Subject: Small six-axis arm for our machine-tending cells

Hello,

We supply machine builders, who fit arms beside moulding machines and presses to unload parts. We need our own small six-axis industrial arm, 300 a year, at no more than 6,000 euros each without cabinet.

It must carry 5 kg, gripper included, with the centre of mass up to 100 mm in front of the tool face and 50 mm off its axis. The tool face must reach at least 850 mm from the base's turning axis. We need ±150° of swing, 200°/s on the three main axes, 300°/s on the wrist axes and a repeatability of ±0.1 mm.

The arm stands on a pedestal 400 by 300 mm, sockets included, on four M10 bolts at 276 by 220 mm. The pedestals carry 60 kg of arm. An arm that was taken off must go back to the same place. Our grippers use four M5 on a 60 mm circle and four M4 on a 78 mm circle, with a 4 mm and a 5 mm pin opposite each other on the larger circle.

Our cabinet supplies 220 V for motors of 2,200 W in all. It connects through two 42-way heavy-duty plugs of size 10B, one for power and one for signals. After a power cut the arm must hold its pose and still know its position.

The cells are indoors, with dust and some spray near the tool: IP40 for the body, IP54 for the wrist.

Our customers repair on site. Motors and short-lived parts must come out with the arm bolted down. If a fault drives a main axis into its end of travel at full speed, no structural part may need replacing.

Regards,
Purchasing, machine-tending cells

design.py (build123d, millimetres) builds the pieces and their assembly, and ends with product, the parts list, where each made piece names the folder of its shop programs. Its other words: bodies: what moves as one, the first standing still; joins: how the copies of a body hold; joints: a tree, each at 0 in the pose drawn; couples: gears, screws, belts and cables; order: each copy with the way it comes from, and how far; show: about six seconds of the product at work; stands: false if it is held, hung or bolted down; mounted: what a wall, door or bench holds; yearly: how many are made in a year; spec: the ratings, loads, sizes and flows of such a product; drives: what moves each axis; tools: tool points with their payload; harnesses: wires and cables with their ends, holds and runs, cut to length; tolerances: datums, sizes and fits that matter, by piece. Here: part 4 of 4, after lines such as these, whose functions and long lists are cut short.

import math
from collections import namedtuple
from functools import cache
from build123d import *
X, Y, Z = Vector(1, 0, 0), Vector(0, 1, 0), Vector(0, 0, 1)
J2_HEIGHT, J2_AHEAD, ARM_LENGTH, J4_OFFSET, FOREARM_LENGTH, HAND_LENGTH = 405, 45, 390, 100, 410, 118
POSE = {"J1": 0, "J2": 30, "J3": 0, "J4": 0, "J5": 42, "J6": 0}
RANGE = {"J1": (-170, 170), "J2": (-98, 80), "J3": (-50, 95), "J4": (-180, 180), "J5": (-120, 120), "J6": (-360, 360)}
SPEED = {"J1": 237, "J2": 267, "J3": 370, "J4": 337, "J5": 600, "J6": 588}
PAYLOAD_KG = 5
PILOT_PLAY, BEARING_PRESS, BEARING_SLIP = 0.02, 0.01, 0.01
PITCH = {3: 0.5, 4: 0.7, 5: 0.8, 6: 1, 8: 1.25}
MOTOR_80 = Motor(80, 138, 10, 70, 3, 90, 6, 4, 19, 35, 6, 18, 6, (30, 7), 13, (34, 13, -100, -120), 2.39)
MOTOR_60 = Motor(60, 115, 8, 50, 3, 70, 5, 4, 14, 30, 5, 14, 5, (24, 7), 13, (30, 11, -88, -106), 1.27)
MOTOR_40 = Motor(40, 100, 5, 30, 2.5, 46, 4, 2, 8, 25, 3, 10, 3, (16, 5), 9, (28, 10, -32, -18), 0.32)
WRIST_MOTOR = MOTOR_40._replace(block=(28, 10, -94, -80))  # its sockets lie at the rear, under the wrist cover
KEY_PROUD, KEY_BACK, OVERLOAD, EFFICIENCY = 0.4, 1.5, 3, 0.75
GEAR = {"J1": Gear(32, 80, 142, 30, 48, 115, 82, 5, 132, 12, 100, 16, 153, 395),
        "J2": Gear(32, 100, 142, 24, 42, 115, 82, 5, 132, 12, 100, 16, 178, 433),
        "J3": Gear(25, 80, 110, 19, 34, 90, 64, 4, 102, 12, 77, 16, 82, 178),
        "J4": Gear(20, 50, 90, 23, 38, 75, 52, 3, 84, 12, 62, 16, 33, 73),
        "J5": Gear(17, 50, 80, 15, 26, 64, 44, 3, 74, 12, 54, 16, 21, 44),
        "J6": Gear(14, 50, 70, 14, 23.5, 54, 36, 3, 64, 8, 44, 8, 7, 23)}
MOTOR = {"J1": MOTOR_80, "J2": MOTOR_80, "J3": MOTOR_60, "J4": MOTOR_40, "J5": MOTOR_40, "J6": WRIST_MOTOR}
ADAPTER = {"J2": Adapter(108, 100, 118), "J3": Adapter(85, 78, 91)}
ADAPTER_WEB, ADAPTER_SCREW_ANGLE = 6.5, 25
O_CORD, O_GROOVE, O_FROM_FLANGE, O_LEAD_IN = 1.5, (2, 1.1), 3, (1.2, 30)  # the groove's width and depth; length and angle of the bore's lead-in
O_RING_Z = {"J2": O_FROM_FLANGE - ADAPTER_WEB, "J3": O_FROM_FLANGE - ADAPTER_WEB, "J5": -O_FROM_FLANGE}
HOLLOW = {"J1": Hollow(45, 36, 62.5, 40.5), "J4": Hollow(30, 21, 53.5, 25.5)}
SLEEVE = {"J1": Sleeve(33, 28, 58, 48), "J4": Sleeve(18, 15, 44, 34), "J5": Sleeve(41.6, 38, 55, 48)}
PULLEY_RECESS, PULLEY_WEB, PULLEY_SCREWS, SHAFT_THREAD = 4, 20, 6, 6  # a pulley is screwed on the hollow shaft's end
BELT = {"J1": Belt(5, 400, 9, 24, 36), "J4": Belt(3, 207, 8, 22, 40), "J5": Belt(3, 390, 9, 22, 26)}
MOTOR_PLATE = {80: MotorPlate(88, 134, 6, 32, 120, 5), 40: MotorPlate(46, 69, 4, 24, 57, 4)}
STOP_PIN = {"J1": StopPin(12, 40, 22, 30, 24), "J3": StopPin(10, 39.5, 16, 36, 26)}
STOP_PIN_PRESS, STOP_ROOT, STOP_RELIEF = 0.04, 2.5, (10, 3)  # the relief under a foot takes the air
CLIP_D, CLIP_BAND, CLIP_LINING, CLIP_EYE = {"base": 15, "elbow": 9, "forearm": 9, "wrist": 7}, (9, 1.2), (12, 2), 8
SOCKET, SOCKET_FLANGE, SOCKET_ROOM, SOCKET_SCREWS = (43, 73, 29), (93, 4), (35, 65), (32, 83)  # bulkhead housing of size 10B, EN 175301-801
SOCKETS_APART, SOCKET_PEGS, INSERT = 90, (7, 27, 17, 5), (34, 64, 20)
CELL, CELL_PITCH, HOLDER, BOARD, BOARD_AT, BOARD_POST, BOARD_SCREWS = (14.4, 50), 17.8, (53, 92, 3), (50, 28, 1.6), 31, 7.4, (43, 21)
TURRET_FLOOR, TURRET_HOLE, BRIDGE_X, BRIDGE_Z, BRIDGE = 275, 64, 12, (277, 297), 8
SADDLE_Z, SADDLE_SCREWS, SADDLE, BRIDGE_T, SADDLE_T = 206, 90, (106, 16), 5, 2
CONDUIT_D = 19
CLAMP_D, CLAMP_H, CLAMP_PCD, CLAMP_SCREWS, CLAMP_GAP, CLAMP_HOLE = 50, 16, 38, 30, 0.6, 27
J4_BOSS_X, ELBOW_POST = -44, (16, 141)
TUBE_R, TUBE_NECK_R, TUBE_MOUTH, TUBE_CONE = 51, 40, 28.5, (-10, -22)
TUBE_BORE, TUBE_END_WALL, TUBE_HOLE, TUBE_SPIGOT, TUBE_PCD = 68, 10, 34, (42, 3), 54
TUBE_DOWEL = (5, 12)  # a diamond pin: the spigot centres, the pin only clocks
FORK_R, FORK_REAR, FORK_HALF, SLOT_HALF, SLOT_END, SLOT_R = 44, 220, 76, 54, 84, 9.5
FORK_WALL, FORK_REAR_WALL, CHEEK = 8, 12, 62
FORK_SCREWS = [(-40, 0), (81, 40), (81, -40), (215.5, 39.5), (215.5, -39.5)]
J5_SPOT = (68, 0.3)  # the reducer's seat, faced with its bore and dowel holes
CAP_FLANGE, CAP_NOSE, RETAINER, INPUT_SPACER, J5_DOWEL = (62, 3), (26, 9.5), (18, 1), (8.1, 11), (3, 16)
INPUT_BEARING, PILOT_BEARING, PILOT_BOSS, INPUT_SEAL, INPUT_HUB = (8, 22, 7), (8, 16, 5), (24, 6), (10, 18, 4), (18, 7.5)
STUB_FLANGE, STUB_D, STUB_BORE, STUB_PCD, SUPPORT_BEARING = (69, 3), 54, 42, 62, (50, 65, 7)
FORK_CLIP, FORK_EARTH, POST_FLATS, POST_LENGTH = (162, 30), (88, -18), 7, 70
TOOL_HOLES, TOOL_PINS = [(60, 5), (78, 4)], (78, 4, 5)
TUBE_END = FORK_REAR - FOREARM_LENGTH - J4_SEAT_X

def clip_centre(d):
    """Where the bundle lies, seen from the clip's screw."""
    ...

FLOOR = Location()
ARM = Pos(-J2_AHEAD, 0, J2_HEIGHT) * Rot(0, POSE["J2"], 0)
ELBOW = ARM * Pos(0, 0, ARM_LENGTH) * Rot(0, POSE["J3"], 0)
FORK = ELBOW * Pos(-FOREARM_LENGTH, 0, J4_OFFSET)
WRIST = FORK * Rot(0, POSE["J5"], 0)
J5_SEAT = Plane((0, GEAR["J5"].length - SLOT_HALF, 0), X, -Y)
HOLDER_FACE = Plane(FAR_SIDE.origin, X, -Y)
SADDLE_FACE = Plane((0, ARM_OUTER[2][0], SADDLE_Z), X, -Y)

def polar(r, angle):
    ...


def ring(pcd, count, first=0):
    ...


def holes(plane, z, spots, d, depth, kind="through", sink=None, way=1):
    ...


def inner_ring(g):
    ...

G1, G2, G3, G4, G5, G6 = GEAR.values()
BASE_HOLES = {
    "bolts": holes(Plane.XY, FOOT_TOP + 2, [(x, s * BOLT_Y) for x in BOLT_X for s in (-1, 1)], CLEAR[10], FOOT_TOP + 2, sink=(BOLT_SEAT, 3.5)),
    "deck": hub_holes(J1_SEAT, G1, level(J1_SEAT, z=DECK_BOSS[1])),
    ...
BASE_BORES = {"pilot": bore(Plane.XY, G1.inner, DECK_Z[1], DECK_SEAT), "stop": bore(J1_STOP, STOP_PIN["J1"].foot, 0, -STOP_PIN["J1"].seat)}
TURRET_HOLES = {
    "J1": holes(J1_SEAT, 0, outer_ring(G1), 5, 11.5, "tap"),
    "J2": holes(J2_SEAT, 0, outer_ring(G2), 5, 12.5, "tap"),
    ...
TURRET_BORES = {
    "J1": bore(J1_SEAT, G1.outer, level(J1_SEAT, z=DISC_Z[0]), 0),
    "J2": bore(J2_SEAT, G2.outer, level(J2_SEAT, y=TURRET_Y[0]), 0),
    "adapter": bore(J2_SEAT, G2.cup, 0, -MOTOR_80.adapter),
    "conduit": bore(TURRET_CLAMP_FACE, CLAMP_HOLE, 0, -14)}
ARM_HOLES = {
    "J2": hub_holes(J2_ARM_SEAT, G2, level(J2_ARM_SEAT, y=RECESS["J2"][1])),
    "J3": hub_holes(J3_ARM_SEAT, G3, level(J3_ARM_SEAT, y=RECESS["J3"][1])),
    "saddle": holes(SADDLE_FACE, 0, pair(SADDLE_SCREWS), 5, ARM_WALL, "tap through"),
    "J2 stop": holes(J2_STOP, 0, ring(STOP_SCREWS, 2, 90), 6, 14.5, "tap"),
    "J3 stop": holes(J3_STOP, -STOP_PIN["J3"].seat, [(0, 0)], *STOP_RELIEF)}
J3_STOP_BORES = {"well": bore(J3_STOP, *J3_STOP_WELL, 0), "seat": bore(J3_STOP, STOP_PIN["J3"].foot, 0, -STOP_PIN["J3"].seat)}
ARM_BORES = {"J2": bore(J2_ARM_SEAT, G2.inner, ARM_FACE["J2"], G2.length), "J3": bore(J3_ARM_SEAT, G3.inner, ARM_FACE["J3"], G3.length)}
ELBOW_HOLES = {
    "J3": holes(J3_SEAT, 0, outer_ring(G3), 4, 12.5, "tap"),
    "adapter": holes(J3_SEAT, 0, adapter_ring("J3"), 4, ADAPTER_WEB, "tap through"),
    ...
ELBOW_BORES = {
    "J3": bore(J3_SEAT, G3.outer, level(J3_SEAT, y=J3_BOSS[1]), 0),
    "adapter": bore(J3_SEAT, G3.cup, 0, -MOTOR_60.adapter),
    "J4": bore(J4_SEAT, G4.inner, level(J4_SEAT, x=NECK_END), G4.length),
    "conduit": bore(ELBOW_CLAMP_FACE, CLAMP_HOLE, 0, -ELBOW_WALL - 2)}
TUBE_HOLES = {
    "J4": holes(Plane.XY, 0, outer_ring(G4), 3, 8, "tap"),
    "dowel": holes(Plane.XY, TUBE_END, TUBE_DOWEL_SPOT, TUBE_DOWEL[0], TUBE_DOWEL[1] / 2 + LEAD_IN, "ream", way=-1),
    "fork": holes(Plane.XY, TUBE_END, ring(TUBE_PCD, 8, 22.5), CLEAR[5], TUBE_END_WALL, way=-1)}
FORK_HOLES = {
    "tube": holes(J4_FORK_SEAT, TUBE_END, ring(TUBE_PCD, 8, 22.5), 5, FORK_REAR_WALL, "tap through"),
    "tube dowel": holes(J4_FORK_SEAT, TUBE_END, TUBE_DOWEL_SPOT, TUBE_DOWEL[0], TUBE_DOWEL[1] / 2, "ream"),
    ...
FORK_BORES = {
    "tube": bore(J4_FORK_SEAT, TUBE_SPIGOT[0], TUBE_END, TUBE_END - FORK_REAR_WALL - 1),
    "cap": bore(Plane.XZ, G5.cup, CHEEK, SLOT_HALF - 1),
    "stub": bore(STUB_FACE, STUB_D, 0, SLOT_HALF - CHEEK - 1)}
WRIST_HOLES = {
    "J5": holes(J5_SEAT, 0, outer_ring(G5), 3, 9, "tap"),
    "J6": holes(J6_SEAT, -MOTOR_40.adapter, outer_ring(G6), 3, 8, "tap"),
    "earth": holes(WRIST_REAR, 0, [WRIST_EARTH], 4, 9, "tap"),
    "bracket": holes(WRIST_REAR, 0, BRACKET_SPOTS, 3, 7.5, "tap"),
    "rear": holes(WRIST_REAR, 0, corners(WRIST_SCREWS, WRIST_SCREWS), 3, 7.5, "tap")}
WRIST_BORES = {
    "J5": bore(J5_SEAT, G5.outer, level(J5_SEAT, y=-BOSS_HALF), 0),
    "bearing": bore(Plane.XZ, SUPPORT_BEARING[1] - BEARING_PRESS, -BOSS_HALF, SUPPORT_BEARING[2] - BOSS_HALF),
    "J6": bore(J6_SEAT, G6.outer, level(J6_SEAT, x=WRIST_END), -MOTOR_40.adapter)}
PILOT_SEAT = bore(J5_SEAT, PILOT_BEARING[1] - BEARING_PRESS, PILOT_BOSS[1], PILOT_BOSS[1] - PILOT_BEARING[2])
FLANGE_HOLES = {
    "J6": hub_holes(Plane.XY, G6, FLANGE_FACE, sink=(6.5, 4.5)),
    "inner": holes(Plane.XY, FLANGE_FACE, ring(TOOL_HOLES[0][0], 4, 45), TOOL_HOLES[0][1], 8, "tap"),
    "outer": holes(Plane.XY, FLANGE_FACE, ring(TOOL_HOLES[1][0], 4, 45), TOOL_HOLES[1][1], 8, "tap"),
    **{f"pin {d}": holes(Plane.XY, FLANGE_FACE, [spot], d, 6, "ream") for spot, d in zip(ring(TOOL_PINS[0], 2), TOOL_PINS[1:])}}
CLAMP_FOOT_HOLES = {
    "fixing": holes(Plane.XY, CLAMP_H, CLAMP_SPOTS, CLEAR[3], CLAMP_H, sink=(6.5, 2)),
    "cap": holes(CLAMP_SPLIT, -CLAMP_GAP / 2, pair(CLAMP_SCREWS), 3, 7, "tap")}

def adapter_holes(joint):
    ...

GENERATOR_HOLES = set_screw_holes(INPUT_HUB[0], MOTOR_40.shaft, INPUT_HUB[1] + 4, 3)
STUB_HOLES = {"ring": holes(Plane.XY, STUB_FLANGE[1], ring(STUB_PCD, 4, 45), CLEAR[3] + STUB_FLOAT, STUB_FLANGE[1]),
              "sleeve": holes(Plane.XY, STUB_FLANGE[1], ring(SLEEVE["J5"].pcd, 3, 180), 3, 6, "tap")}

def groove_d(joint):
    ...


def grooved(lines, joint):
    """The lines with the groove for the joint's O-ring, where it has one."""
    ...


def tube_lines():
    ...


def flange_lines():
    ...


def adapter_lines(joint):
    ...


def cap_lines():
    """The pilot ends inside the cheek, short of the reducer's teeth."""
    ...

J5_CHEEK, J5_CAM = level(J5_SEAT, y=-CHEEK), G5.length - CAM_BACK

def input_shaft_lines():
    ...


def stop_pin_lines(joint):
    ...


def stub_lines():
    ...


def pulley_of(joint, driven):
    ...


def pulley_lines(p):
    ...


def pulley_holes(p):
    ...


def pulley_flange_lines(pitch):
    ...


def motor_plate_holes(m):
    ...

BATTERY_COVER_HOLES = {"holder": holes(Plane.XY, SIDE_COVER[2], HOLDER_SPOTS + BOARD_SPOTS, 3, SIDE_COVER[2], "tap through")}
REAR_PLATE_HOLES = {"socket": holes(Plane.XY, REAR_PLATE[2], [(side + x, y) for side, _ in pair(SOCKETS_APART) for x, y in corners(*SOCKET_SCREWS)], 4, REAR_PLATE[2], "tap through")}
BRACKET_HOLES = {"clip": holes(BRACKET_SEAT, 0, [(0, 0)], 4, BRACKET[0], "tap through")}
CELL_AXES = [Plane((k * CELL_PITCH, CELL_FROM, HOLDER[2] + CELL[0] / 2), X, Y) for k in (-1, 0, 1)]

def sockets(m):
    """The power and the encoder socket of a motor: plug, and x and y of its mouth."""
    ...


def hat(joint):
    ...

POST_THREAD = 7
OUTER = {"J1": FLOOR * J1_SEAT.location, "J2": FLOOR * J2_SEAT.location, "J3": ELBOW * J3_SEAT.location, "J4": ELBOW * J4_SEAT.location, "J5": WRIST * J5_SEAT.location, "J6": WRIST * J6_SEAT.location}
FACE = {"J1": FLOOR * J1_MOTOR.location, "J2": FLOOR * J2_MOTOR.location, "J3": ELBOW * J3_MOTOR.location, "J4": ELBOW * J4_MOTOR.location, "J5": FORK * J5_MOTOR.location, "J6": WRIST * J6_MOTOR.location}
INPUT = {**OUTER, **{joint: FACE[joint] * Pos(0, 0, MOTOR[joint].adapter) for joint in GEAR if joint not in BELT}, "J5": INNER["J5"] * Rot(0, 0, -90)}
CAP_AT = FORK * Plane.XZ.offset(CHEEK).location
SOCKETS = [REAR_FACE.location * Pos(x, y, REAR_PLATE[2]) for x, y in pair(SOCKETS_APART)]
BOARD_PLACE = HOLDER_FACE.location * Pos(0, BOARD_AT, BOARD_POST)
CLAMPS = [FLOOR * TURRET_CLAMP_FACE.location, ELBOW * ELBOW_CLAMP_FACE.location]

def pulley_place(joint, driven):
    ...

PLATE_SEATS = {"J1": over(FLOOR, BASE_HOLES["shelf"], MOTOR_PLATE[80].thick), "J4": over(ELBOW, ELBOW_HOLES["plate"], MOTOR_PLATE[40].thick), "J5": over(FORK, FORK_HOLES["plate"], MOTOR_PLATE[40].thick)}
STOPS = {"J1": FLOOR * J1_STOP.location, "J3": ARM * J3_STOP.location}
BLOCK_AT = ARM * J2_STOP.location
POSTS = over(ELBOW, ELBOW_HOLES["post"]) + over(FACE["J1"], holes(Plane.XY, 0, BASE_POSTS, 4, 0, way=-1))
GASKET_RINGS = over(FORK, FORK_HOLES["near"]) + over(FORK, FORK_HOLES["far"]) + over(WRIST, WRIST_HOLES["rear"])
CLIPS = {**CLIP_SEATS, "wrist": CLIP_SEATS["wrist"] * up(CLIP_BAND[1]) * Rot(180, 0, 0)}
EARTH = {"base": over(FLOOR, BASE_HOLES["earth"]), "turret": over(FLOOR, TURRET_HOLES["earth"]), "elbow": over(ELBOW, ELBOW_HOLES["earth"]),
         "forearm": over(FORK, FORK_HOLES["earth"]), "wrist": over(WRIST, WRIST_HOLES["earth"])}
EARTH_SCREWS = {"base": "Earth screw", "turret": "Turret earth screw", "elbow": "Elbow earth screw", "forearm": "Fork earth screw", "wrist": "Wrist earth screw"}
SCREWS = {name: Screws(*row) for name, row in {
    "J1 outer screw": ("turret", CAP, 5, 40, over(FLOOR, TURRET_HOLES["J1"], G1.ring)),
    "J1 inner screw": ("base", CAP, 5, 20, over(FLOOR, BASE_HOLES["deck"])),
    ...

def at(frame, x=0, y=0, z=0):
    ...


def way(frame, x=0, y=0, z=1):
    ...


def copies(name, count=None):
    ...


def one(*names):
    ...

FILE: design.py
def thread(d, start, end, male=False):
    return {"male": male, "d": d, "pitch": PITCH[d], "from": list(start), "to": list(end)}


def tapped(table):
    return [thread(h.d, p, p - h.out * h.depth) for h in table.values() if "tap" in h.kind for p in h.points]


def made(folder, material, finish, table=None):
    return {"folder": folder, "material": material, "finish": finish, **({"threads": tapped(table)} if tapped(table or {}) else {})}


TRUE_POSITION = 0.04
SEAT_PLACE = 0.022  # of the J5 reducer's face, which is also flat and square to the cap's bore within 0.02


def sized(features, *datums):
    """Datum A is the face on which the piece seats, and B its register."""
    return {"general": "ISO 2768-mK", "features": features, **({"datums": [list(Vector(p)) for p in datums]} if datums else {})}


def seats(bores, placed=()):
    """Bores that centre a reducer, adapter or bearing, or hold a pressed pin."""
    return [{"at": list(b.at - b.out * 2), "d": b.d, "size": "H7", **({"position": TRUE_POSITION} if name in placed else {})} for name, b in bores.items() if name not in ("conduit", "stub", "well")]


def pin_holes(*hole_sets):
    return [{"at": list(p - h.out * 2), "d": h.d, "size": "H7", "position": TRUE_POSITION} for h in hole_sets for p in h.points]


def turned_fits(lines, face, *rounds, more=()):
    """face: radius and z on datum A. rounds: a drawn diameter, its class and its Ra; the first is the register, and the others run true to it."""
    middle = {round(2 * a[0], 3): (a[1] + b[1]) / 2 for line in lines for a, b in zip(line, line[1:]) if a[0] == b[0]}
    features = [{"at": [0, 0, middle[round(d, 3)]], "d": round(d, 3), "size": size, "ra": ra, **({"position": TRUE_POSITION} if k else {})} for k, (d, size, ra) in enumerate(rounds)]
    return sized([*features, *more], (*polar(face[0], -100), face[1]), (*polar(features[0]["d"] / 2, -100), features[0]["at"][2]))

def drive_fits(joint):
    g, m = GEAR[joint], MOTOR[joint]
    if joint not in BELT:
        spigot, face = (g.cup, (g.cup / 2 + 2, -ADAPTER_WEB)) if joint in ADAPTER else (g.outer, (g.outer / 2 - 1, -m.adapter))
        groove = [(groove_d(joint), "js9", 1.6)] * (joint in O_RING_Z)
        return {f"{joint} motor adapter": turned_fits(grooved(adapter_lines(joint), joint), face, (spigot - PILOT_PLAY, "js7", 1.6), (m.pilot, "H7", 1.6), (m.seal[0], "H8", 1.6), *groove)}
    small, large = pulley_of(joint, False), pulley_of(joint, True)
    register, face = (large.hollow.shaft, PULLEY_RECESS) if large.hollow else (large.bore, 0)
    return {f"{joint} motor pulley": turned_fits(pulley_lines(small), (small.hub / 2 - 1, 0), (small.bore, "H7", 1.6), (small.hub, "js7", 1.6)),
            f"{joint} pulley flange": turned_fits(pulley_flange_lines(BELT[joint].pitch), (small.hub / 2 + 1, 0), (small.tooth.hub_d, "H7", 1.6)),
            f"{joint} input pulley": turned_fits(pulley_lines(large), (large.bore / 2 + 0.6, face), (register, "H7", 1.6))}


def stop_fits(joint):
    foot = STOP_PIN[joint].foot
    return turned_fits(stop_pin_lines(joint), (foot / 2 - 1, -STOP_PIN[joint].seat), (foot + STOP_PIN_PRESS, "js7", 1.6))


# A spigot is drawn 0.02 under its H7 bore and held to js7, so the largest still enters. On their drawn sizes the journals come to g6 and g7, and the 608's seat to M7.
TOLERANCES = {
    "Base": sized(seats(BASE_BORES) + pin_holes(BASE_HOLES["dowels"])),
    "Turret": sized(seats(TURRET_BORES)),
    "Upper arm": sized(seats(ARM_BORES | J3_STOP_BORES)),
    "Elbow housing": sized(seats(ELBOW_BORES)),
    "Fork": sized(seats(FORK_BORES) + pin_holes(FORK_HOLES["J5 dowel"], FORK_HOLES["tube dowel"]) + [{"at": [0, -SLOT_HALF, G5.inner / 2 - 1], "place": SEAT_PLACE, "ra": 1.6}],
                  (0, -CHEEK, CAP_FLANGE[0] / 2 - 1), (0, 2 - CHEEK, G5.cup / 2)),
    "Wrist body": sized(seats(WRIST_BORES | {"pilot": PILOT_SEAT}, placed=("bearing", "pilot")),
                        J5_SEAT.from_local_coords((G5.inner / 2, 0, 0)), J5_SEAT.from_local_coords((G5.outer / 2, 0, G5.ring / 2))),
    "Forearm tube": turned_fits(tube_lines(), (TUBE_NECK_R - 2, TUBE_END), (TUBE_SPIGOT[0] - PILOT_PLAY, "js7", 1.6), (G4.outer, "H7", 1.6), more=pin_holes(TUBE_HOLES["dowel"])),
    "Tool flange": turned_fits(flange_lines(), (G6.inner / 2 - 1, G6.length), (G6.inner, "H7", 1.6), more=pin_holes(*[FLANGE_HOLES[f"pin {d}"] for d in TOOL_PINS[1:]])),
    "J5 bearing cap": turned_fits(grooved(cap_lines(), "J5"), (CAP_FLANGE[0] / 2 - 1, 0), (G5.cup - PILOT_PLAY, "js7", 1.6), (INPUT_BEARING[1] - BEARING_PRESS, "JS7", 0.8),
                                  (INPUT_SEAL[1], "H8", 1.6), (groove_d("J5"), "js9", 1.6)),
    "J5 input shaft": turned_fits(input_shaft_lines(), (INPUT_SEAL[0] / 2 - 0.5, J5_CAM), (MOTOR_40.shaft - BEARING_SLIP, "js6", 0.4), (INPUT_SEAL[0], "h8", 0.4),
                                  more=[{"at": [0, 0, PILOT_BOSS[1] - 2], "d": MOTOR_40.shaft - BEARING_SLIP, "size": "js6", "ra": 0.4, "position": TRUE_POSITION / 2}]),
    "Hollow stub": turned_fits(stub_lines(), (STUB_FLANGE[0] / 2 - 1, 0), (SUPPORT_BEARING[0] - BEARING_SLIP, "h7", 0.8)),
    "Stop pin": stop_fits("J1"), "J3 stop pin": stop_fits("J3"),
    **{name: piece for joint in GEAR for name, piece in drive_fits(joint).items()}}

RED, BLACK, PLASTIC = "#e8232a paint", "black paint", "black plastic"
CAST, BAR_ALLOY, SHEET_ALLOY, STEEL, MOULDED = "aluminium A356", "aluminium 6061-T6", "aluminium 5052-H32", "mild steel S235", "PC-ABS V0"
SHAFT_STEEL, PIN_STEEL, POLYURETHANE = "steel C45", "alloy steel 42CrMo4", "TPU"  # the castings are heat treated to T6, the pins' bar is bought tempered, and the buffers are 95 Shore A
LINKS = ["base", "turret", "upper arm", "elbow", "forearm", "wrist", "flange"]
CARRIER = {"J1": "base", "J2": "turret", "J3": "elbow", "J4": "elbow", "J5": "forearm", "J6": "wrist"}
AXES = {"J1": (FLOOR, Z), "J2": (ARM, Y), "J3": (ELBOW, Y), "J4": (FORK, -X), "J5": (FORK, Y), "J6": (WRIST, -X)}
SERVO = {80: (750, 3.2, 4.4, 2300, 700), 60: (400, 1.5, 2.6, 1250, 350), 40: (100, 0.32, 1.1, 520, 120)}  # W, brake N m, A, grams of stator and rotor
TOP_RPM = {80: 5000, 60: 5000, 40: 6000}  # at full speed the motors of J4 and J5 turn faster than the others
# A unit's mass is shared by estimate among flexspline, circular spline and wave generator
GEAR_GRAMS = {"J1": (1850, 1900, 750), "J2": (1130, 1410, 400), "J3": (480, 640, 190), "J4": (540, 610, 230), "J5": (220, 280, 90), "J6": (170, 190, 50)}
RINGS = copies("Gasket ring", len(GASKET_RINGS))
NEAR_RINGS, FAR_RINGS, WRIST_RINGS = (RINGS[k:k + len(FORK_SCREWS)] for k in range(0, len(RINGS), len(FORK_SCREWS)))
BLACK_SCREWS = ("Side cover screw", "Battery cover screw", "Rear plate screw", "Socket screw", "Floor plate screw", "Turret cap screw", "Elbow clamp screw", "Elbow cap screw")


def screw_name(name, s):
    """Class 12.9 at reducers, tube and stops; thread lock on these and on all other screws of the drives."""
    strong = name.split()[-2] in ("outer", "inner", "stop", "Tube")
    locked = strong or name[:2] in GEAR and "cover" not in name
    return f"{s.standard} M{s.d}x{s.length}" + " 12.9 zinc flake" * strong + " with thread lock" * locked


def reducer(joint):
    return one(f"{joint} flexspline", f"{joint} circular spline", f"{joint} wave generator")


def servo(joint):
    return one(f"{joint} motor stator", f"{joint} motor rotor")


def drive_pieces(joint):
    g, m, folder = GEAR[joint], MOTOR[joint], joint.lower()
    watts, brake, _, stator, rotor = SERVO[m.frame]
    kind = "sealed hollow hat unit" if joint in HOLLOW else "simple hat unit with Oldham hub, output seal" + ", two dowel holes" * (joint in BELT)
    unit = {"bought": f"strain wave reducer size {g.size}, {g.ratio}:1, with crossed roller bearing, {kind}", "material": "steel", "finish": "steel"}
    motor = {"bought": f"AC servo motor 220 V {watts} W {m.torque} N m, {TOP_RPM[m.frame]} rpm at most, frame {m.frame}, with 24 V brake {brake} N m and absolute encoder" + ", sockets at the rear" * (m is WRIST_MOTOR)}
    sleeve = [thread(3, (x, y, 0), (x, y, hat(joint))) for x, y in ring(SLEEVE[joint].pcd, 3)] if joint in HOLLOW else []
    hub = {"end": holes(Plane.XY, HOLLOW[joint].end, ring(HOLLOW[joint].end_pcd, PULLEY_SCREWS), 3, SHAFT_THREAD, "tap")} if joint in HOLLOW else GENERATOR_HOLES if joint in BELT else {}
    pieces = {
        "flexspline": {**unit, "grams": GEAR_GRAMS[joint][0], "threads": sleeve},
        "circular spline": {**unit, "grams": GEAR_GRAMS[joint][1], "threads": [thread(g.screw, (x, y, g.length), (x, y, g.length - 2.5 * g.screw)) for x, y in inner_ring(g)]},
        "wave generator": {**unit, "grams": GEAR_GRAMS[joint][2], "threads": tapped(hub)},
        "motor stator": {**motor, "finish": BLACK, "grams": stator},
        "motor rotor": {**motor, "finish": "steel", "material": "steel", "grams": rotor, "threads": [thread(m.end_screw, (0, 0, m.shaft_l), (0, 0, m.shaft_l - 2.5 * m.end_screw))]},
        "key": {"bought": f"parallel key JIS B 1301 {m.key}x{m.key}x{m.key_l}", "material": "steel", "finish": "steel"}}
    if joint in SLEEVE:
        pieces["cable sleeve"] = made(folder + "_sleeve", "acetal (POM)", "white plastic")
    if joint in BELT:
        belt = BELT[joint]
        pieces["motor pulley"] = made(f"motor_pulley_{belt.pitch}m", BAR_ALLOY, "aluminium", pulley_holes(pulley_of(joint, False)))
        pieces["input pulley"] = made(folder + "_input_pulley", BAR_ALLOY, "aluminium", pulley_holes(pulley_of(joint, True)))
        pieces["pulley flange"] = made(f"pulley_flange_{belt.pitch}m", BAR_ALLOY, "aluminium")
        pieces["motor plate"] = made(f"motor_plate_{m.frame}", STEEL, "zinc steel", motor_plate_holes(m))
        pieces["plate washer"] = {"bought": f"ISO7089 M{MOTOR_PLATE[m.frame].screw}"}
        pieces["belt"] = {"bought": f"toothed belt HTD {belt.length}-{belt.pitch}M-{belt.width}, {belt.pitch} mm pitch", "material": "rubber", "finish": "black rubber"}
    else:
        pieces["motor adapter"] = made(folder + "_adapter", *((SHAFT_STEEL, "blackened steel") if joint in ADAPTER else (BAR_ALLOY, "aluminium")), adapter_holes(joint))
    if joint not in HOLLOW:
        seal = "x".join(map(str, INPUT_SEAL if joint in BELT else (m.shaft, *m.seal)))
        pieces["shaft seal"] = {"bought": f"radial shaft seal DIN 3760 {seal} NBR", "material": "rubber NBR", "finish": "black rubber"}
    if joint in O_RING_Z:
        pieces["spigot seal"] = {"bought": f"ORING {g.cup - 2 * O_CORD:g}x{O_CORD}", "material": "rubber NBR", "finish": "black rubber"}
    return {f"{joint} {name}": piece for name, piece in pieces.items()}


def earth_washers(link):
    return [f"Earth washer-{k}" for k, owner in enumerate((owner for owner, places in EARTH.items() for _ in places), 1) if owner == link]


def body_lists():
    lists = {link: earth_washers(link) + one(f"{link.title()} clip") * (link in CLIPS) for link in LINKS}
    lists["turret"] += one("Turret", "Turret hatch", "J2 motor cover", "Conduit clamp foot", "Conduit clamp cap")
    lists["upper arm"] += one("Upper arm", "J3 stop buffer", "J3 stop pin", "J2 stop block", "J2 stop pad", "J2 stop pad-2", "Conduit bridge", "Conduit saddle")
    lists["elbow"] += one("Elbow housing", "J3 motor cover", "J3 gasket", "Elbow cover", "Conduit clamp foot-2", "Conduit clamp cap-2", "Tie post")
    lists["forearm"] += one("Forearm tube", "Fork", "J5 bearing cap", "J5 input bearing outer", "Hollow stub", "J5 support bearing inner", "Fork gasket", "Fork gasket-2", "Belt cover", "Far cover")
    lists["forearm"] += one("J5 bearing retainer", "J5 shaft seal", "J5 dowel", "J5 diamond pin", "Tube dowel", "J5 cable sleeve") + NEAR_RINGS + FAR_RINGS
    lists["wrist"] += one("Wrist body", "J5 support bearing outer", "J5 pilot bearing outer", "Clip bracket", "Wrist gasket", "Wrist cover") + WRIST_RINGS
    lists["flange"] += one("Tool flange")
    for joint, carrier in CARRIER.items():
        (flexspline, spline, generator), (stator, rotor) = reducer(joint), servo(joint)
        lists[SCREWS[f"{joint} outer screw"].body] += [flexspline] + one(f"{joint} cable sleeve") * (joint in HOLLOW)
        lists[SCREWS[f"{joint} inner screw"].body] += [spline]
        lists[carrier] += one(f"{joint} spigot seal") * (joint in O_RING_Z)
        if joint in BELT:
            lists[carrier] += one(stator, f"{joint} motor plate", f"{joint} belt") + copies(f"{joint} plate washer", 4)
            lists[f"{joint} rotor"] = one(rotor, f"{joint} key", f"{joint} motor pulley") + copies(f"{joint} pulley flange", 2)
            lists[f"{joint} input"] = one(generator, f"{joint} input pulley")
        else:
            lists[carrier] += one(stator, f"{joint} motor adapter", f"{joint} shaft seal")
            lists[f"{joint} rotor"] = one(rotor, f"{joint} key", generator)
    lists["J5 input"] += one("J5 input shaft", "J5 key-2", "J5 key-3", "J5 input spacer", "J5 input bearing inner", "J5 pilot bearing inner")
    for name, s in SCREWS.items():
        lists[s.body] += copies(name)
    return lists


def hinges(joint):
    """The ranges are the controller's."""
    k, (frame, axis) = int(joint[1]), AXES[joint]
    hinge = lambda name, on, moves, place: {"name": name, "type": "hinge", "on": on, "moves": moves, "at": place, "axis": way(frame, *axis)}
    main = {**hinge(joint, LINKS[k - 1], LINKS[k], at(OUTER[joint], z=0.6 * GEAR[joint].ring)), "range": [end - POSE[joint] for end in RANGE[joint]]}
    rotor = hinge(f"{joint} rotor", CARRIER[joint], f"{joint} rotor", at(FACE[joint]))
    return [main, rotor] + [hinge(f"{joint} input", CARRIER[joint], f"{joint} input", at(INPUT[joint], z=GEAR[joint].length))] * (joint in BELT)


def gear_ratio(joint):
    """Turns of the wave generator for one of the joint. Behind a belt the flexspline is the output; J3's motor rides on the link that it moves."""
    return -GEAR[joint].ratio if joint in BELT else (GEAR[joint].ratio + 1) * (-1 if joint == "J3" else 1)


def gearing(joint):
    flexspline, spline, generator = reducer(joint)
    output = flexspline if SCREWS[f"{joint} outer screw"].body == LINKS[int(joint[1])] else spline
    unit = {"follows": f"{joint} input" if joint in BELT else f"{joint} rotor", "drive": joint, "ratio": gear_ratio(joint), "between": [generator, output], "unit": True}
    belt = {"follows": f"{joint} rotor", "drive": f"{joint} input", "between": one(f"{joint} motor pulley", f"{joint} input pulley"), "belt": f"{joint} belt-1"}
    return [unit] + [belt] * (joint in BELT)


def drive(joint):
    ratio = abs(gear_ratio(joint)) * (BELT[joint].large / BELT[joint].small if joint in BELT else 1)
    torque = MOTOR[joint].torque * ratio * EFFICIENCY
    return {"joint": joint, "by": servo(joint), "rated": int(min(torque, GEAR[joint].rated)), "peak": int(min(OVERLOAD * torque, GEAR[joint].peak)), "speed": SPEED[joint], "brake": True}


# Order of assembly

def put(place, *names, sense=1, travel=300):
    return {"put": one(*names), "from": way(place, z=sense), "travel": travel}


def fasten(name):
    return {"put": copies(name), "from": way(SCREWS[name].places[0]), "travel": SCREWS[name].length + 10}


def group(name, first, *steps):
    return {"group": name, "steps": [{"put": one(*first)}, *steps]}


def fit_key(place, key):
    return {"put": one(key), "from": way(place, 1, 0, 0), "travel": 10}


def fit_set_screws(name):
    return [put(place, screw, travel=8) for screw, place in zip(copies(name), SCREWS[name].places)]


def fit_pulley(joint, driven):
    place, name = pulley_place(joint, driven), f"{joint} {'input' if driven else 'motor'}"
    steps = [fit_key(place, f"{joint} key-{1 + driven}")]
    if driven:
        steps += [put(place, name + " pulley")]
    else:
        inner, outer = copies(f"{joint} pulley flange", 2)
        steps += [group(name + " wheel", [name + " pulley"], put(place, inner, sense=-1), put(place, outer)), put(place, f"@{name} wheel")]
    return steps + fit_set_screws(name + " set screw")


def hollow_unit(joint):
    return group(f"{joint} reducer", reducer(joint), *cover(f"{joint} sleeve screw", f"{joint} cable sleeve"), *cover(f"{joint} input screw", f"{joint} input pulley"))


def belt_drive(joint):
    seat = PLATE_SEATS[joint][0]
    return [group(f"{joint} motor", servo(joint), put(FACE[joint], f"{joint} motor plate"), fasten(f"{joint} motor screw"), *fit_pulley(joint, False)),
            put(seat, f"@{joint} motor"), {"put": one(f"{joint} belt"), "in_place": "wound"}, put(seat, *copies(f"{joint} plate washer", 4), travel=20), fasten(f"{joint} plate screw")]


def fit_generator(joint):
    face = FACE[joint]
    return [put(face, f"{joint} shaft seal"), fit_key(face, f"{joint} key"), put(face, f"{joint} wave generator"), fasten(f"{joint} shaft screw")]


def fit_rings(joint):
    return [put(OUTER[joint], *reducer(joint)[:2]), fasten(f"{joint} outer screw")]


def direct_drive(joint):
    return [group(f"{joint} drive", servo(joint), put(FACE[joint], f"{joint} motor adapter"), fasten(f"{joint} motor screw"), put(FACE[joint], f"{joint} spigot seal"), *fit_generator(joint)),
            *cover(f"{joint} adapter screw", f"@{joint} drive")]


def fit_earth(link):
    return [put(EARTH[link][0], *earth_washers(link), travel=20), fasten(EARTH_SCREWS[link])]


def fit_clamp(k, link):
    # The halves are closed round the conduit, not on the bench, and then pushed home
    return [group(f"{link} clamp", [f"Conduit clamp foot-{k + 1}"], {"put": [f"Conduit clamp cap-{k + 1}"], "from": way(CLAMPS[k], 0, 1, 0), "travel": 40}, fasten(f"{link} cap screw")),
            put(CLAMPS[k], f"@{link} clamp"), fasten(f"{link} clamp screw")]


def cover(screw, *names):
    return [put(SCREWS[screw].places[0], name) for name in names] + [fasten(screw)]


def behind_wrist(names, lift):
    # With the wrist swung square to the fork these go on straight
    return {"put": names, "path": [[lift * v for v in way(WRIST, 1, 0, 0)], [-200 * v for v in way(WRIST)]]}


ORDER = [
    {"put": ["Base-1"]}, put(STOPS["J1"], "Stop pin"), put(STOPS["J1"], "Stop buffer"),
    hollow_unit("J1"),
    group("shoulder", ["Turret"], put(OUTER["J1"], "@J1 reducer"), fasten("J1 outer screw")),
    put(FLOOR, "@shoulder"), fasten("J1 inner screw"), *belt_drive("J1"), put(POSTS[1], "Tie post-2", "Tie post-3"), *fit_earth("base"), *fit_earth("turret"),
    *fit_rings("J2"), *direct_drive("J2"),
    group("block", ["J2 stop block"], *[{"put": [pad], "from": way(BLOCK_AT, 0, side, 0), "travel": 20} for pad, side in zip(copies("J2 stop pad", 2), (-1, 1))]),
    group("arm", ["Upper arm"], put(STOPS["J3"], "J3 stop pin"), put(STOPS["J3"], "J3 stop buffer"), *cover("Arm stop screw", "@block")), *cover("J2 inner screw", "@arm"),
    group("elbow", ["Elbow housing"], *fit_rings("J3"), *direct_drive("J3")), put(OUTER["J3"], "@elbow", sense=-1), fasten("J3 inner screw"),
    hollow_unit("J4"),
    group("forearm", ["Fork"], *cover("Tube screw", "Tube dowel", "Forearm tube"), *cover("J4 outer screw", "@J4 reducer"), *fit_earth("forearm")),
    put(OUTER["J4"], "@forearm", sense=-1), fasten("J4 inner screw"), put(POSTS[0], "Tie post"), *belt_drive("J4"), *fit_earth("elbow"),
    group("wrist", ["Wrist body"], put(FACE["J6"], "J6 motor adapter"), put(FACE["J6"], *servo("J6"), sense=-1), fasten("J6 motor screw"), *fit_generator("J6"), *fit_rings("J6"),
          put(OUTER["J5"], "J5 pilot bearing outer", "J5 pilot bearing inner"), *fit_rings("J5"),
          put(OUTER["J5"], "J5 support bearing outer", "J5 support bearing inner", sense=-1), *fit_earth("wrist")),
    {"put": ["@wrist"], "path": [[0, J5_SPOT[1] + 0.2, 0], [-300 * v for v in way(FORK, 1, 0, 0)]]},
    put(CAP_AT, "Hollow stub", sense=-1), put(CAP_AT, "J5 dowel", "J5 diamond pin"),
    group("input", ["J5 input shaft"], fit_key(INPUT["J5"], "J5 key-3"), put(CAP_AT, "J5 wave generator", sense=-1), *fit_set_screws("J5 generator set screw")), put(CAP_AT, "@input"),
    group("cap", ["J5 bearing cap"], put(CAP_AT, "J5 shaft seal", sense=-1), put(CAP_AT, "J5 spigot seal", sense=-1), put(CAP_AT, "J5 input bearing outer", "J5 input bearing inner")),
    *cover("J5 inner screw", "@cap", "J5 bearing retainer"), fasten("Stub screw"), *cover("J5 sleeve screw", "J5 cable sleeve"),
    put(CAP_AT, "J5 input spacer"), *fit_pulley("J5", True), *belt_drive("J5"),
    *cover("J6 inner screw", "Tool flange"), group("bracket", ["Clip bracket"], *cover("Wrist clip screw", "Wrist clip")),
    behind_wrist(one("@bracket"), 23), behind_wrist(copies("Bracket screw"), 10), *cover("Forearm clip screw", "Forearm clip"),
    {"put": one("Base clip"), "path": [[3, 0, 0], [0, 0, -200]]}, fasten("Base clip screw"), *cover("Elbow clip screw", "Elbow clip"),
    group("socket", ["Rear plate"], put(SOCKETS[0], "Power inlet", "Pin insert"), put(SOCKETS[1], "Base socket", "Socket insert"), fasten("Socket screw")), *cover("Rear plate screw", "@socket"),
    *fit_clamp(0, "Turret"), *fit_clamp(1, "Elbow"), *cover("Saddle screw", "Conduit bridge", "Conduit saddle"),
    group("battery", ["Battery cover"], *cover("Holder screw", "Battery holder"), *cover("Board screw", "Battery board"), put(BOARD_PLACE, *copies("Encoder cell", 3))),
    *cover("Battery cover screw", "@battery"), *cover("Side cover screw", "Side cover"), *cover("Floor plate screw", "Floor plate"),
    *cover("Hatch screw", "Turret hatch"), *cover("J2 cover screw", "J2 motor cover"), *cover("Elbow cover screw", "Elbow cover"),
    group("J3 hood", ["J3 motor cover"], put(ELBOW, "J3 gasket")),
    {"put": ["@J3 hood"], "path": [[-2.3 * v for v in way(ELBOW)], [0, 200, 0]]}, fasten("J3 cover screw"),
    put(CAP_AT, *NEAR_RINGS), *cover("Belt cover screw", "Fork gasket", "Belt cover"),
    put(CAP_AT, *FAR_RINGS, sense=-1), *cover("Far cover screw", "Fork gasket-2", "Far cover"),
    *[behind_wrist(names, lift) for names, lift in ((WRIST_RINGS, 2), (one("Wrist gasket"), 5), (one("Wrist cover"), 4), (copies("Wrist cover screw"), 15))]]

# Wiring. The cabinet, with amplifiers and stop circuit, is left out: all rails come in by the two base sockets, and its stop button cuts phases and brakes.
#   Phases U, V, W and earth, 220 V from one amplifier each: J1 and J2 4.4 A, J3 2.6 A, J4 to J6 1.1 A, three times that at peak; power socket.
#   Brakes, 24 V 0.5 A from one output each; power socket.
#   Encoders, 5 V 0.15 A on two single wires and a serial pair in a screened cable, from each amplifier; signal socket.
#   Encoder memory, under 1 mA from three 3.6 V cells through the battery board's diodes and resistor.
#   Each screen runs from the encoder's frame pin to a pin of its own in the signal socket.
#   Earth, 1.5 mm2 from the inlet's earth terminal to the base, and on from link to link, beside each motor's own core. Each lead has its own ring and screw (IEC 60204-1).
# The forearm has its own harness, with plug pairs under the elbow cover: there the forearm comes off, and a new J4 belt goes over the plugs.
# The J1 belt is changed with the robot bolted down: the rear plate comes off, the motor comes out with its plate, and the clip and the two earth screws,
# which face that opening, are undone. The belt then goes over plate and harness. The earth's continuity is tested afterwards.

FOREARM_AXES, POWER_PINS, SIGNAL_PINS = ("J5", "J6"), 6, 7
BOND = "1.5 mm2 flex green-yellow"


def motor_ends(*joints):
    return {f"{joint} {name}": {"on": f"{joint} motor stator-1", "by": plug[0], "at": at(FACE[joint], x, y, MOTOR[joint].block[2]),
                                "out": way(FACE[joint], z=MOTOR[joint].block[2] - MOTOR[joint].block[3]), "row": way(FACE[joint], 1, 0, 0)}
            for joint in joints for name, (plug, x, y) in zip(("power", "encoder"), sockets(MOTOR[joint]))}


def insert_end(place, housing, insert):
    return {"on": housing, "drawn": insert, "by": "heavy-duty 42", "amps": 10, "at": at(place, z=SOCKET[2] - INSERT[2]), "out": [-1, 0, 0], "keyed": "pins for power, sockets for signals"}


def inline_ends(other, side, **more):
    return {f"forearm {name}": {"by": f"Micro-Fit 2x{pins}", "mates": f"{other}.forearm {name}", "body": "elbow", "at": at(ELBOW, x, 16, z), "out": way(ELBOW, 0, side, 0), "row": way(ELBOW, 1, 0, 0), **more}
            for name, pins, x, z in (("power", POWER_PINS, 50, 134), ("signal", SIGNAL_PINS, 50, 145))}


def earth_end(link, k, frame, out):
    return {"on": f"{EARTH_SCREWS[link]}-{k}", "by": "ring M4", "at": at(EARTH[link][k - 1]), "out": way(frame, *out), "row": way(EARTH[link][k - 1])}


def hold(frame, place, along, **by):
    return {**by, "at": at(frame, *place), "along": way(frame, *along)}


def clip_hold(link, sense):
    return hold(CLIPS[link], clip_centre(CLIP_D[link]), (0, sense, 0), by=f"{link.title()} clip-1")


def stations(joint):
    """The plugs that an axis's wires pass. For each: the end and the number before the first pin, of power, encoder and battery."""
    k, motor = int(joint[1]) - 1, ((f"{joint} power", 0), (f"{joint} encoder", 0), (f"{joint} encoder", 5))
    base = (("power", POWER_PINS * k), ("signal", SIGNAL_PINS * k), ("battery", 2 * k))
    if joint not in FOREARM_AXES:
        return [base, motor]
    k = FOREARM_AXES.index(joint)
    return [base, (("forearm power", POWER_PINS * k), ("forearm signal", SIGNAL_PINS * k), ("forearm signal", SIGNAL_PINS * k + 5)), motor]


def motor_wires(joint, stage):
    frame, (power, encoder, battery) = MOTOR[joint].frame, zip(*stations(joint)[stage:stage + 2])
    size, amps = {80: "AWG18", 60: "AWG20", 40: "AWG24"}[frame], SERVO[frame][2]
    cores = [("U", size, "brown", amps), ("V", size, "black", amps), ("W", size, "grey", amps), ("PE", size, "green-yellow", 0), ("BRAKE+", "AWG26", "orange", 0.5), ("BRAKE-", "AWG26", "blue", 0.5)]
    pins = lambda ends, pin: [f"{end}.{first + pin}" for end, first in ends]
    return ([[f"{joint} {net}", *pins(power, pin), f"{gauge} flex {colour}", load] for pin, (net, gauge, colour, load) in enumerate(cores, 1)]
            + [[f"{joint} {net}", *pins(encoder, pin), f"AWG26 flex {colour}", 0.15] for pin, (net, colour) in enumerate((("5V", "pink"), ("0V", "white")), 1)]
            + [[net, *pins(battery, pin), f"AWG28 flex {colour}", 0.001] for pin, (net, colour) in enumerate((("VBAT", "red"), ("GND", "black")), 1)])


def encoder_cable(joint, stage):
    (start, a), (end, b) = (station[1] for station in stations(joint)[stage:stage + 2])
    cores = [("DATA+", "blue", 0.01), ("DATA-", "violet", 0.01), ("SCREEN", "screen", 0)]
    return {"kind": "1x2x0.14 screened thin-wall robot cable", "d": 2.8, "from": start, "to": end,
            "cores": [[f"{joint} {net}", str(a + pin), str(b + pin), colour, amps] for pin, (net, colour, amps) in enumerate(cores, 3)]}


CONDUIT = "conduit 14"
HARNESSES = [
    {"name": "Arm", "after": "Forearm clip screw-1",
     "ends": {"power": insert_end(SOCKETS[0], "Power inlet-1", "Pin insert-1"), "signal": insert_end(SOCKETS[1], "Base socket-1", "Socket insert-1"),
              "battery": {"board": "Battery board-1", "ref": "J4"},
              "earth": earth_end("base", 1, FLOOR, (0, 0, 1)), "base bond": earth_end("base", 2, FLOOR, (0, 1, 0.4)),
              "turret bond": earth_end("turret", 1, FLOOR, (-1, 0, 0)), "turret onward bond": earth_end("turret", 2, FLOOR, (-1, 0, 0)),
              "elbow bond": earth_end("elbow", 1, ELBOW, (0, -0.3, -1)),
              **motor_ends("J1", "J2", "J3", "J4"), **inline_ends("Forearm", 1)},
     "holds": {"power tie": hold(FLOOR, (89, -57, 128), (-1, 0, 0), tie="Tie post-2"),
               "signal tie": hold(FLOOR, (89, 56, 146), (-1, 0, 0), tie="Tie post-3"),
               "bond breakout": hold(FLOOR, (44, 8, 134), (0, 1, 0)),
               "base clip": clip_hold("base", -1),
               "turret tie": hold(FLOOR, (0, -3, sum(BRIDGE_Z) / 2), (0, 0, 1), tie="Turret-1"),
               "J2 tape": hold(FACE["J2"], (0, MOTOR_80.frame / 2 + 4, -40), (0, 0, -1), by="tape", on="J2 motor stator-1"),
               "turret clamp": hold(CLAMPS[0], (0, 0, CLAMP_H / 2), (0, 0, 1), by="Conduit clamp cap-1"),
               "saddle": hold(ARM * SADDLE_FACE.location, (0, 0, BRIDGE_T + CONDUIT_D / 2), (0, 1, 0), by="Conduit saddle-1"),
               "elbow clamp": hold(CLAMPS[1], (0, 0, CLAMP_H / 2), (0, 0, -1), by="Conduit clamp cap-2"),
               "J3 tape": hold(FACE["J3"], (0, MOTOR_60.frame / 2 + 3.5, -46), (0, 0, -1), by="tape", on="J3 motor stator-1"),
               "elbow tie": hold(ELBOW, (17, ELBOW_POST[0], ELBOW_POST[1] - 9), (0, 1, 0), tie="Tie post-1")},

     "runs": [["power", 156, [172, -48, 88], [148, -58, 70], [126, -60, 108], "power tie"],  # slack, to lay the rear plate down
              ["power tie", 64, [64, -58, 118], "earth"],
              ["power tie", 110, [62, -42, 124], [72, -14, 104], "J1 power"],
              ["power tie", 92, "bond breakout"],
              ["base bond", 108, "bond breakout"],
              {"via": ["bond breakout", 102, [54, 56, 124], "base clip"], "cover": "braid"},
              ["signal", 160, [172, 47, 88], [148, 49, 78], [126, 50, 120], "signal tie"],
              ["signal tie", 130, [62, 42, 144], [72, 14, 112], "J1 encoder"],
              ["signal tie", 82, [66, 66, 130], "base clip"],
              ["battery", 150, [146, 48, 136], [150, 60, 100], [122, 66, 104], [112, 60, 138], "signal tie"],
              {"via": ["base clip", 380, [54, 64, 40], [30, 35, 20], [5, 6, 45], [0, 0, 120], [0, 0, 180], [0, 0, 255], "turret tie"], "cover": "braid"},
              ["turret tie", 120, [-18, -8, 312], [-43, 0, 330], [-45, 8, 352], "J2 tape"],
              ["J2 tape", 52, "J2 power"],
              ["J2 tape", 55, "J2 encoder"],
              ["turret tie", 75, [10, -12, 318], "turret bond"],
              ["turret tie", 85, [12, -30, 314], "turret clamp"],
              ["turret onward bond", 56, [25, -34, 326], "turret clamp"],
              {"via": ["turret clamp", 370, [25, -125, 326], [8, -138, 365], at(ARM, 12, -138, 30), at(ARM, 6, -130, 100), "saddle"], "cover": CONDUIT},
              {"via": ["saddle", 378, at(ARM, 5, -130, 285), at(ARM, 10, -138, 360), at(ELBOW, 8, -146, 70), at(ELBOW, 2, -125, 110), "elbow clamp"], "cover": CONDUIT},
              ["elbow clamp", 86, at(ELBOW, -20, -22, 116), "elbow bond"],
              ["elbow clamp", 84, "elbow tie"],
              ["elbow tie", 76, at(ELBOW, 32, 44, 131), "forearm power"],
              ["elbow tie", 84, at(ELBOW, 32, 48, 141), "forearm signal"],
              ["elbow clamp", 125, at(ELBOW, 14, -10, 114), at(ELBOW, 28, 18, 110), "J4 power"],
              ["elbow clamp", 130, at(ELBOW, 16, -15, 112), at(ELBOW, 32, 16, 98), "J4 encoder"],
              ["elbow clamp", 148, at(ELBOW, 0, -10, 112), at(ELBOW, 0, 16, 80), at(ELBOW, 0, 17, 50), "J3 tape"],
              ["J3 tape", 36, "J3 power"],
              ["J3 tape", 36, "J3 encoder"]],
     "wires": [*[["PE", a, b, BOND] for a, b in (("power.PE", "earth.1"), ("base bond.1", "turret bond.1"), ("turret onward bond.1", "elbow bond.1"))],
               *[wire for joint in GEAR for wire in motor_wires(joint, 0)]],
     "cables": [encoder_cable(joint, 0) for joint in GEAR]},
    {"name": "Forearm", "after": "J6 inner screw-1",
     "ends": {**inline_ends("Arm", -1, fitted_in_place=True), **motor_ends(*FOREARM_AXES),
              "elbow bond": earth_end("elbow", 2, ELBOW, (0, 0, 1)), "fork bond": earth_end("forearm", 1, FORK, (1, 0, 0)),
              "fork onward bond": earth_end("forearm", 2, FORK, (1, 0, 0)), "wrist bond": earth_end("wrist", 1, WRIST, (0, 0.6, 1))},
     "holds": {"elbow clip": clip_hold("elbow", -1),
               "fork clip": clip_hold("forearm", 1),
               "wrist clip": clip_hold("wrist", 1)},
     "runs": [["forearm power", 40, "elbow clip"],
              ["forearm signal", 46, "elbow clip"],
              ["elbow bond", 95, at(ELBOW, 60, -36, 115), at(ELBOW, 58, -30, 140), "elbow clip"],
              {"via": ["elbow clip", 392, at(ELBOW, 28, -20, 86), at(ELBOW, -15, -6, 92), at(ELBOW, -50, 0, J4_OFFSET), at(ELBOW, -130, 0, J4_OFFSET),
                       at(FORK, 230, -3, 0), at(FORK, 196, 30, 8), "fork clip"], "cover": "braid"},
              ["fork clip", 115, at(FORK, 132, 40, 12), "J5 power"],
              ["fork clip", 120, at(FORK, 128, 40, 0), "J5 encoder"],
              ["fork clip", 85, at(FORK, 125, 62, -10), "fork bond"],
              ["fork onward bond", 120, at(FORK, 162, 72, -10), at(FORK, 183, 76, 5), "fork clip"],
              {"via": ["fork clip", 228, at(FORK, 100, 84, 12), at(FORK, 42, 95, 6), at(FORK, 4, 60, 0), "wrist clip"], "cover": "braid"},
              ["wrist clip", 55, "J6 power"],
              ["wrist clip", 52, at(WRIST, 45, 5, -6), "J6 encoder"],
              ["wrist clip", 59, "wrist bond"]],
     "wires": [*[["PE", a, b, BOND] for a, b in (("elbow bond.1", "fork bond.1"), ("fork onward bond.1", "wrist bond.1"))], *[wire for joint in FOREARM_AXES for wire in motor_wires(joint, 1)]],
     "cables": [encoder_cable(joint, 1) for joint in FOREARM_AXES]},
    *[{"name": f"Cell {k}", "after": f"Encoder cell-{k}",
       "ends": {"cell": {"on": f"Encoder cell-{k}", "by": "lead", "at": at(HOLDER_FACE.location * axis.location, 0, -3, CELL[1]), "out": [0, 0, 1], "row": [1, 0, 0]}, "board": {"board": "Battery board-1", "ref": f"J{k}"}},
       "runs": [["cell", 18 if k == 2 else 20, "board"]],
       "wires": [[f"CELL{k}", "cell.1", "board.1", "AWG26 red", 0.001], ["GND", "cell.2", "board.2", "AWG26 black", 0.001]]} for k, axis in enumerate(CELL_AXES, 1)]]

product = {
    "name": "Six-axis industrial robot arm, 5 kg",
    "yearly": 300,
    "pieces": {
        "Base": made("base", CAST, BLACK, BASE_HOLES),
        "Turret": made("turret", CAST, RED, TURRET_HOLES),
        "Upper arm": made("upper_arm", CAST, RED, ARM_HOLES),
        "Elbow housing": made("elbow", CAST, RED, ELBOW_HOLES),
        "Forearm tube": made("forearm_tube", BAR_ALLOY, RED, TUBE_HOLES),
        "Fork": made("fork", CAST, RED, FORK_HOLES),
        "Wrist body": made("wrist", CAST, RED, WRIST_HOLES),
        "Tool flange": made("tool_flange", "aluminium 7075-T6", RED, FLANGE_HOLES),
        **{name: piece for joint in GEAR for name, piece in drive_pieces(joint).items()},
        "J5 bearing cap": made("bearing_cap", BAR_ALLOY, "aluminium"),
        "J5 input bearing outer": {"bought": "BEARING 608 2RS"},
        "J5 input bearing inner": {"bought": "BEARING 608 2RS"},
        "J5 pilot bearing outer": {"bought": "BEARING 688 2RS"},
        "J5 pilot bearing inner": {"bought": "BEARING 688 2RS"},
        "J5 input shaft": made("input_shaft", SHAFT_STEEL, "blackened steel"),
        "J5 dowel": {"bought": "ISO2338 {}x{}".format(*J5_DOWEL)},
        "J5 diamond pin": {"bought": "straight diamond locating pin {}x{}, hardened".format(*J5_DOWEL), "material": "steel", "finish": "steel"},
        "Tube dowel": {"bought": "straight diamond locating pin {}x{}, hardened".format(*TUBE_DOWEL), "material": "steel", "finish": "steel"},
        "J5 bearing retainer": made("bearing_retainer", "stainless steel 304", "stainless steel"),
        "J5 input spacer": made("input_spacer", BAR_ALLOY, "aluminium"),
        "Hollow stub": made("hollow_stub", SHAFT_STEEL, "blackened steel", STUB_HOLES),
        "J5 support bearing outer": {"bought": "sealed ball bearing 6810-2RS 50x65x7", "material": "steel", "finish": "steel", "grams": 34},
        "J5 support bearing inner": {"bought": "sealed ball bearing 6810-2RS 50x65x7", "material": "steel", "finish": "steel", "grams": 18},
        "Stop buffer": made("stop_buffer", POLYURETHANE, "black rubber"),
        "Stop pin": made("stop_pin", PIN_STEEL, "blackened steel"),
        "J3 stop buffer": made("j3_stop_buffer", POLYURETHANE, "black rubber"),
        "J3 stop pin": made("j3_stop_pin", PIN_STEEL, "blackened steel"),
        "J2 stop block": made("stop_block", SHAFT_STEEL, "blackened steel"),
        "J2 stop pad": made("stop_pad", POLYURETHANE, "black rubber"),
        "Floor plate": made("floor_plate", STEEL, BLACK),
        **{f"{link.title()} clip": {"bought": f"rubber-lined P-clip DIN 3016 {d} mm, band {CLIP_BAND[0]}", "material": "steel", "finish": "zinc steel", "grams": 5} for link, d in CLIP_D.items()},
        "Clip bracket": made("clip_bracket", "steel DC01", "zinc steel", BRACKET_HOLES),
        "Earth washer": {"bought": "serrated lock washer DIN 6798 A 4.3", "material": "steel", "finish": "zinc steel"},
        "Side cover": made("side_cover", STEEL, BLACK),
        "Battery cover": made("battery_cover", STEEL, BLACK, BATTERY_COVER_HOLES),
        "Battery holder": made("battery_holder", "PA12", "grey plastic"),
        "Battery board": made("battery_board", "FR4", "green"),
        "Encoder cell": {"bought": "primary lithium cell ER14505 3.6 V 2.6 Ah with leads", "finish": "violet plastic", "grams": 19},
        "Rear plate": made("rear_plate", STEEL, BLACK, REAR_PLATE_HOLES),
        **{name: {"bought": f"heavy-duty bulkhead connector size 10B with 42-way + PE crimp {contacts} insert, 250 V 10 A", **part}
           for contacts, names in (("pin", ("Power inlet", "Pin insert")), ("socket", ("Base socket", "Socket insert")))
           for name, part in zip(names, ({"material": "aluminium", "finish": BLACK, "grams": 110}, {"material": "PC", "finish": "grey plastic", "grams": 60}))},
        "Turret hatch": made("turret_hatch", SHEET_ALLOY, RED),
        "J2 motor cover": made("j2_cover", MOULDED, PLASTIC),
        "J3 motor cover": made("j3_cover", MOULDED, PLASTIC),
        "Elbow cover": made("elbow_cover", MOULDED, PLASTIC),
        "Belt cover": made("belt_cover", MOULDED, PLASTIC),
        "Wrist cover": made("wrist_cover", MOULDED, PLASTIC),
        "Far cover": made("far_cover", MOULDED, PLASTIC),  # it insulates the J6 leads that move under it
        "Fork gasket": made("fork_gasket", "foam", "black rubber"),
        "Wrist gasket": made("wrist_gasket", "foam", "black rubber"),
        "J3 gasket": made("j3_gasket", "foam", "black rubber"),
        "Gasket ring": {"bought": "shim ring DIN 988 3x6x1", "material": "steel", "finish": "blackened steel"},
        "Conduit clamp foot": made("clamp_foot", BAR_ALLOY, "black anodised", CLAMP_FOOT_HOLES),
        "Conduit clamp cap": made("clamp_cap", BAR_ALLOY, "black anodised"),
        "Conduit bridge": made("conduit_bridge", SHEET_ALLOY, BLACK),
        "Conduit saddle": made("conduit_saddle", "steel DC01", BLACK),
        "Tie post": {"bought": f"hexagon spacer M4x{POST_LENGTH}, male end", "material": "steel", "finish": "zinc steel", "threads": [thread(4, (0, 0, 0), (0, 0, -POST_THREAD), True)]},
        **{name: {"bought": screw_name(name, s), "finish": "blackened steel" if name in BLACK_SCREWS else "zinc steel"} for name, s in SCREWS.items()}},
    "tolerances": TOLERANCES,
    "bodies": body_lists(),
    "joins": [
        *[[f"{joint} shaft seal-1", f"{joint} motor adapter-1", "press"] for joint in GEAR if joint not in BELT],
        *[[flange, f"{joint} motor pulley-1", "press"] for joint in BELT for flange in copies(f"{joint} pulley flange", 2)],
        ["J5 input bearing outer-1", "J5 bearing cap-1", "press"],  # a light fit that only centres; shoulder and retainer hold it
        ["J5 shaft seal-1", "J5 bearing cap-1", "press"],
        ["J5 pilot bearing outer-1", "Wrist body-1", "press"],  # a light fit with retaining compound; the shaft floats in this bearing
        *[[dowel, "Fork-1", "press"] for dowel in one("J5 dowel", "J5 diamond pin", "Tube dowel")],
        ["Stop pin-1", "Base-1", "press"],
        ["J3 stop pin-1", "Upper arm-1", "press"],
        ["Stop buffer-1", "Stop pin-1", "glue"],
        ["J3 stop buffer-1", "J3 stop pin-1", "glue"],
        *[[pad, "J2 stop block-1", "glue"] for pad in copies("J2 stop pad", 2)],
        ["J5 support bearing outer-1", "Wrist body-1", "press"],  # a light fit with retaining compound, shut in by shoulder and cheek
        ["J3 gasket-1", "J3 motor cover-1", "glue"],  # self-adhesive foam
        *[[cell, "Battery holder-1", "snap"] for cell in copies("Encoder cell", 3)]],
    "joints": [hinge for joint in GEAR for hinge in hinges(joint)],
    "couples": [couple for joint in GEAR for couple in gearing(joint)],
    "drives": [drive(joint) for joint in GEAR],
    "tools": [{"on": "Tool flange-1", "at": at(WRIST, -HAND_LENGTH), "payload_kg": PAYLOAD_KG}],
    "harnesses": HARNESSES,
    "order": ORDER,
    "show": [
        {"move": {"J1": -50, "J2": -65, "J3": -5, "J5": -92, "J6": 90}, "seconds": 1.4},
        {"move": {"J1": -50, "J2": -30, "J3": 10, "J5": -142, "J6": 90}, "seconds": 0.8},
        {"move": {"J1": 40, "J2": -20, "J3": 30, "J4": 120, "J5": 20, "J6": -90}, "seconds": 1.3},
        {"move": {"J1": 120, "J2": -55, "J3": -25, "J4": 0, "J5": -82, "J6": -270}, "seconds": 1.4},
        {"move": {"J1": 0, "J2": 0, "J3": 0, "J4": 0, "J5": 0, "J6": 0}, "seconds": 1.5}],
    "stands": False,
    "mounted": ["Base-1"],
    # The watts are the six motors' together; IP40 is the body's, while the wrist is gasketed for IP54
    "spec": {"grams": 53000, "volts": 220, "watts": 2200, "ip": 40, "mates": [["Tool flange-1", f"PCD {pcd}"] for pcd, _ in TOOL_HOLES]}}
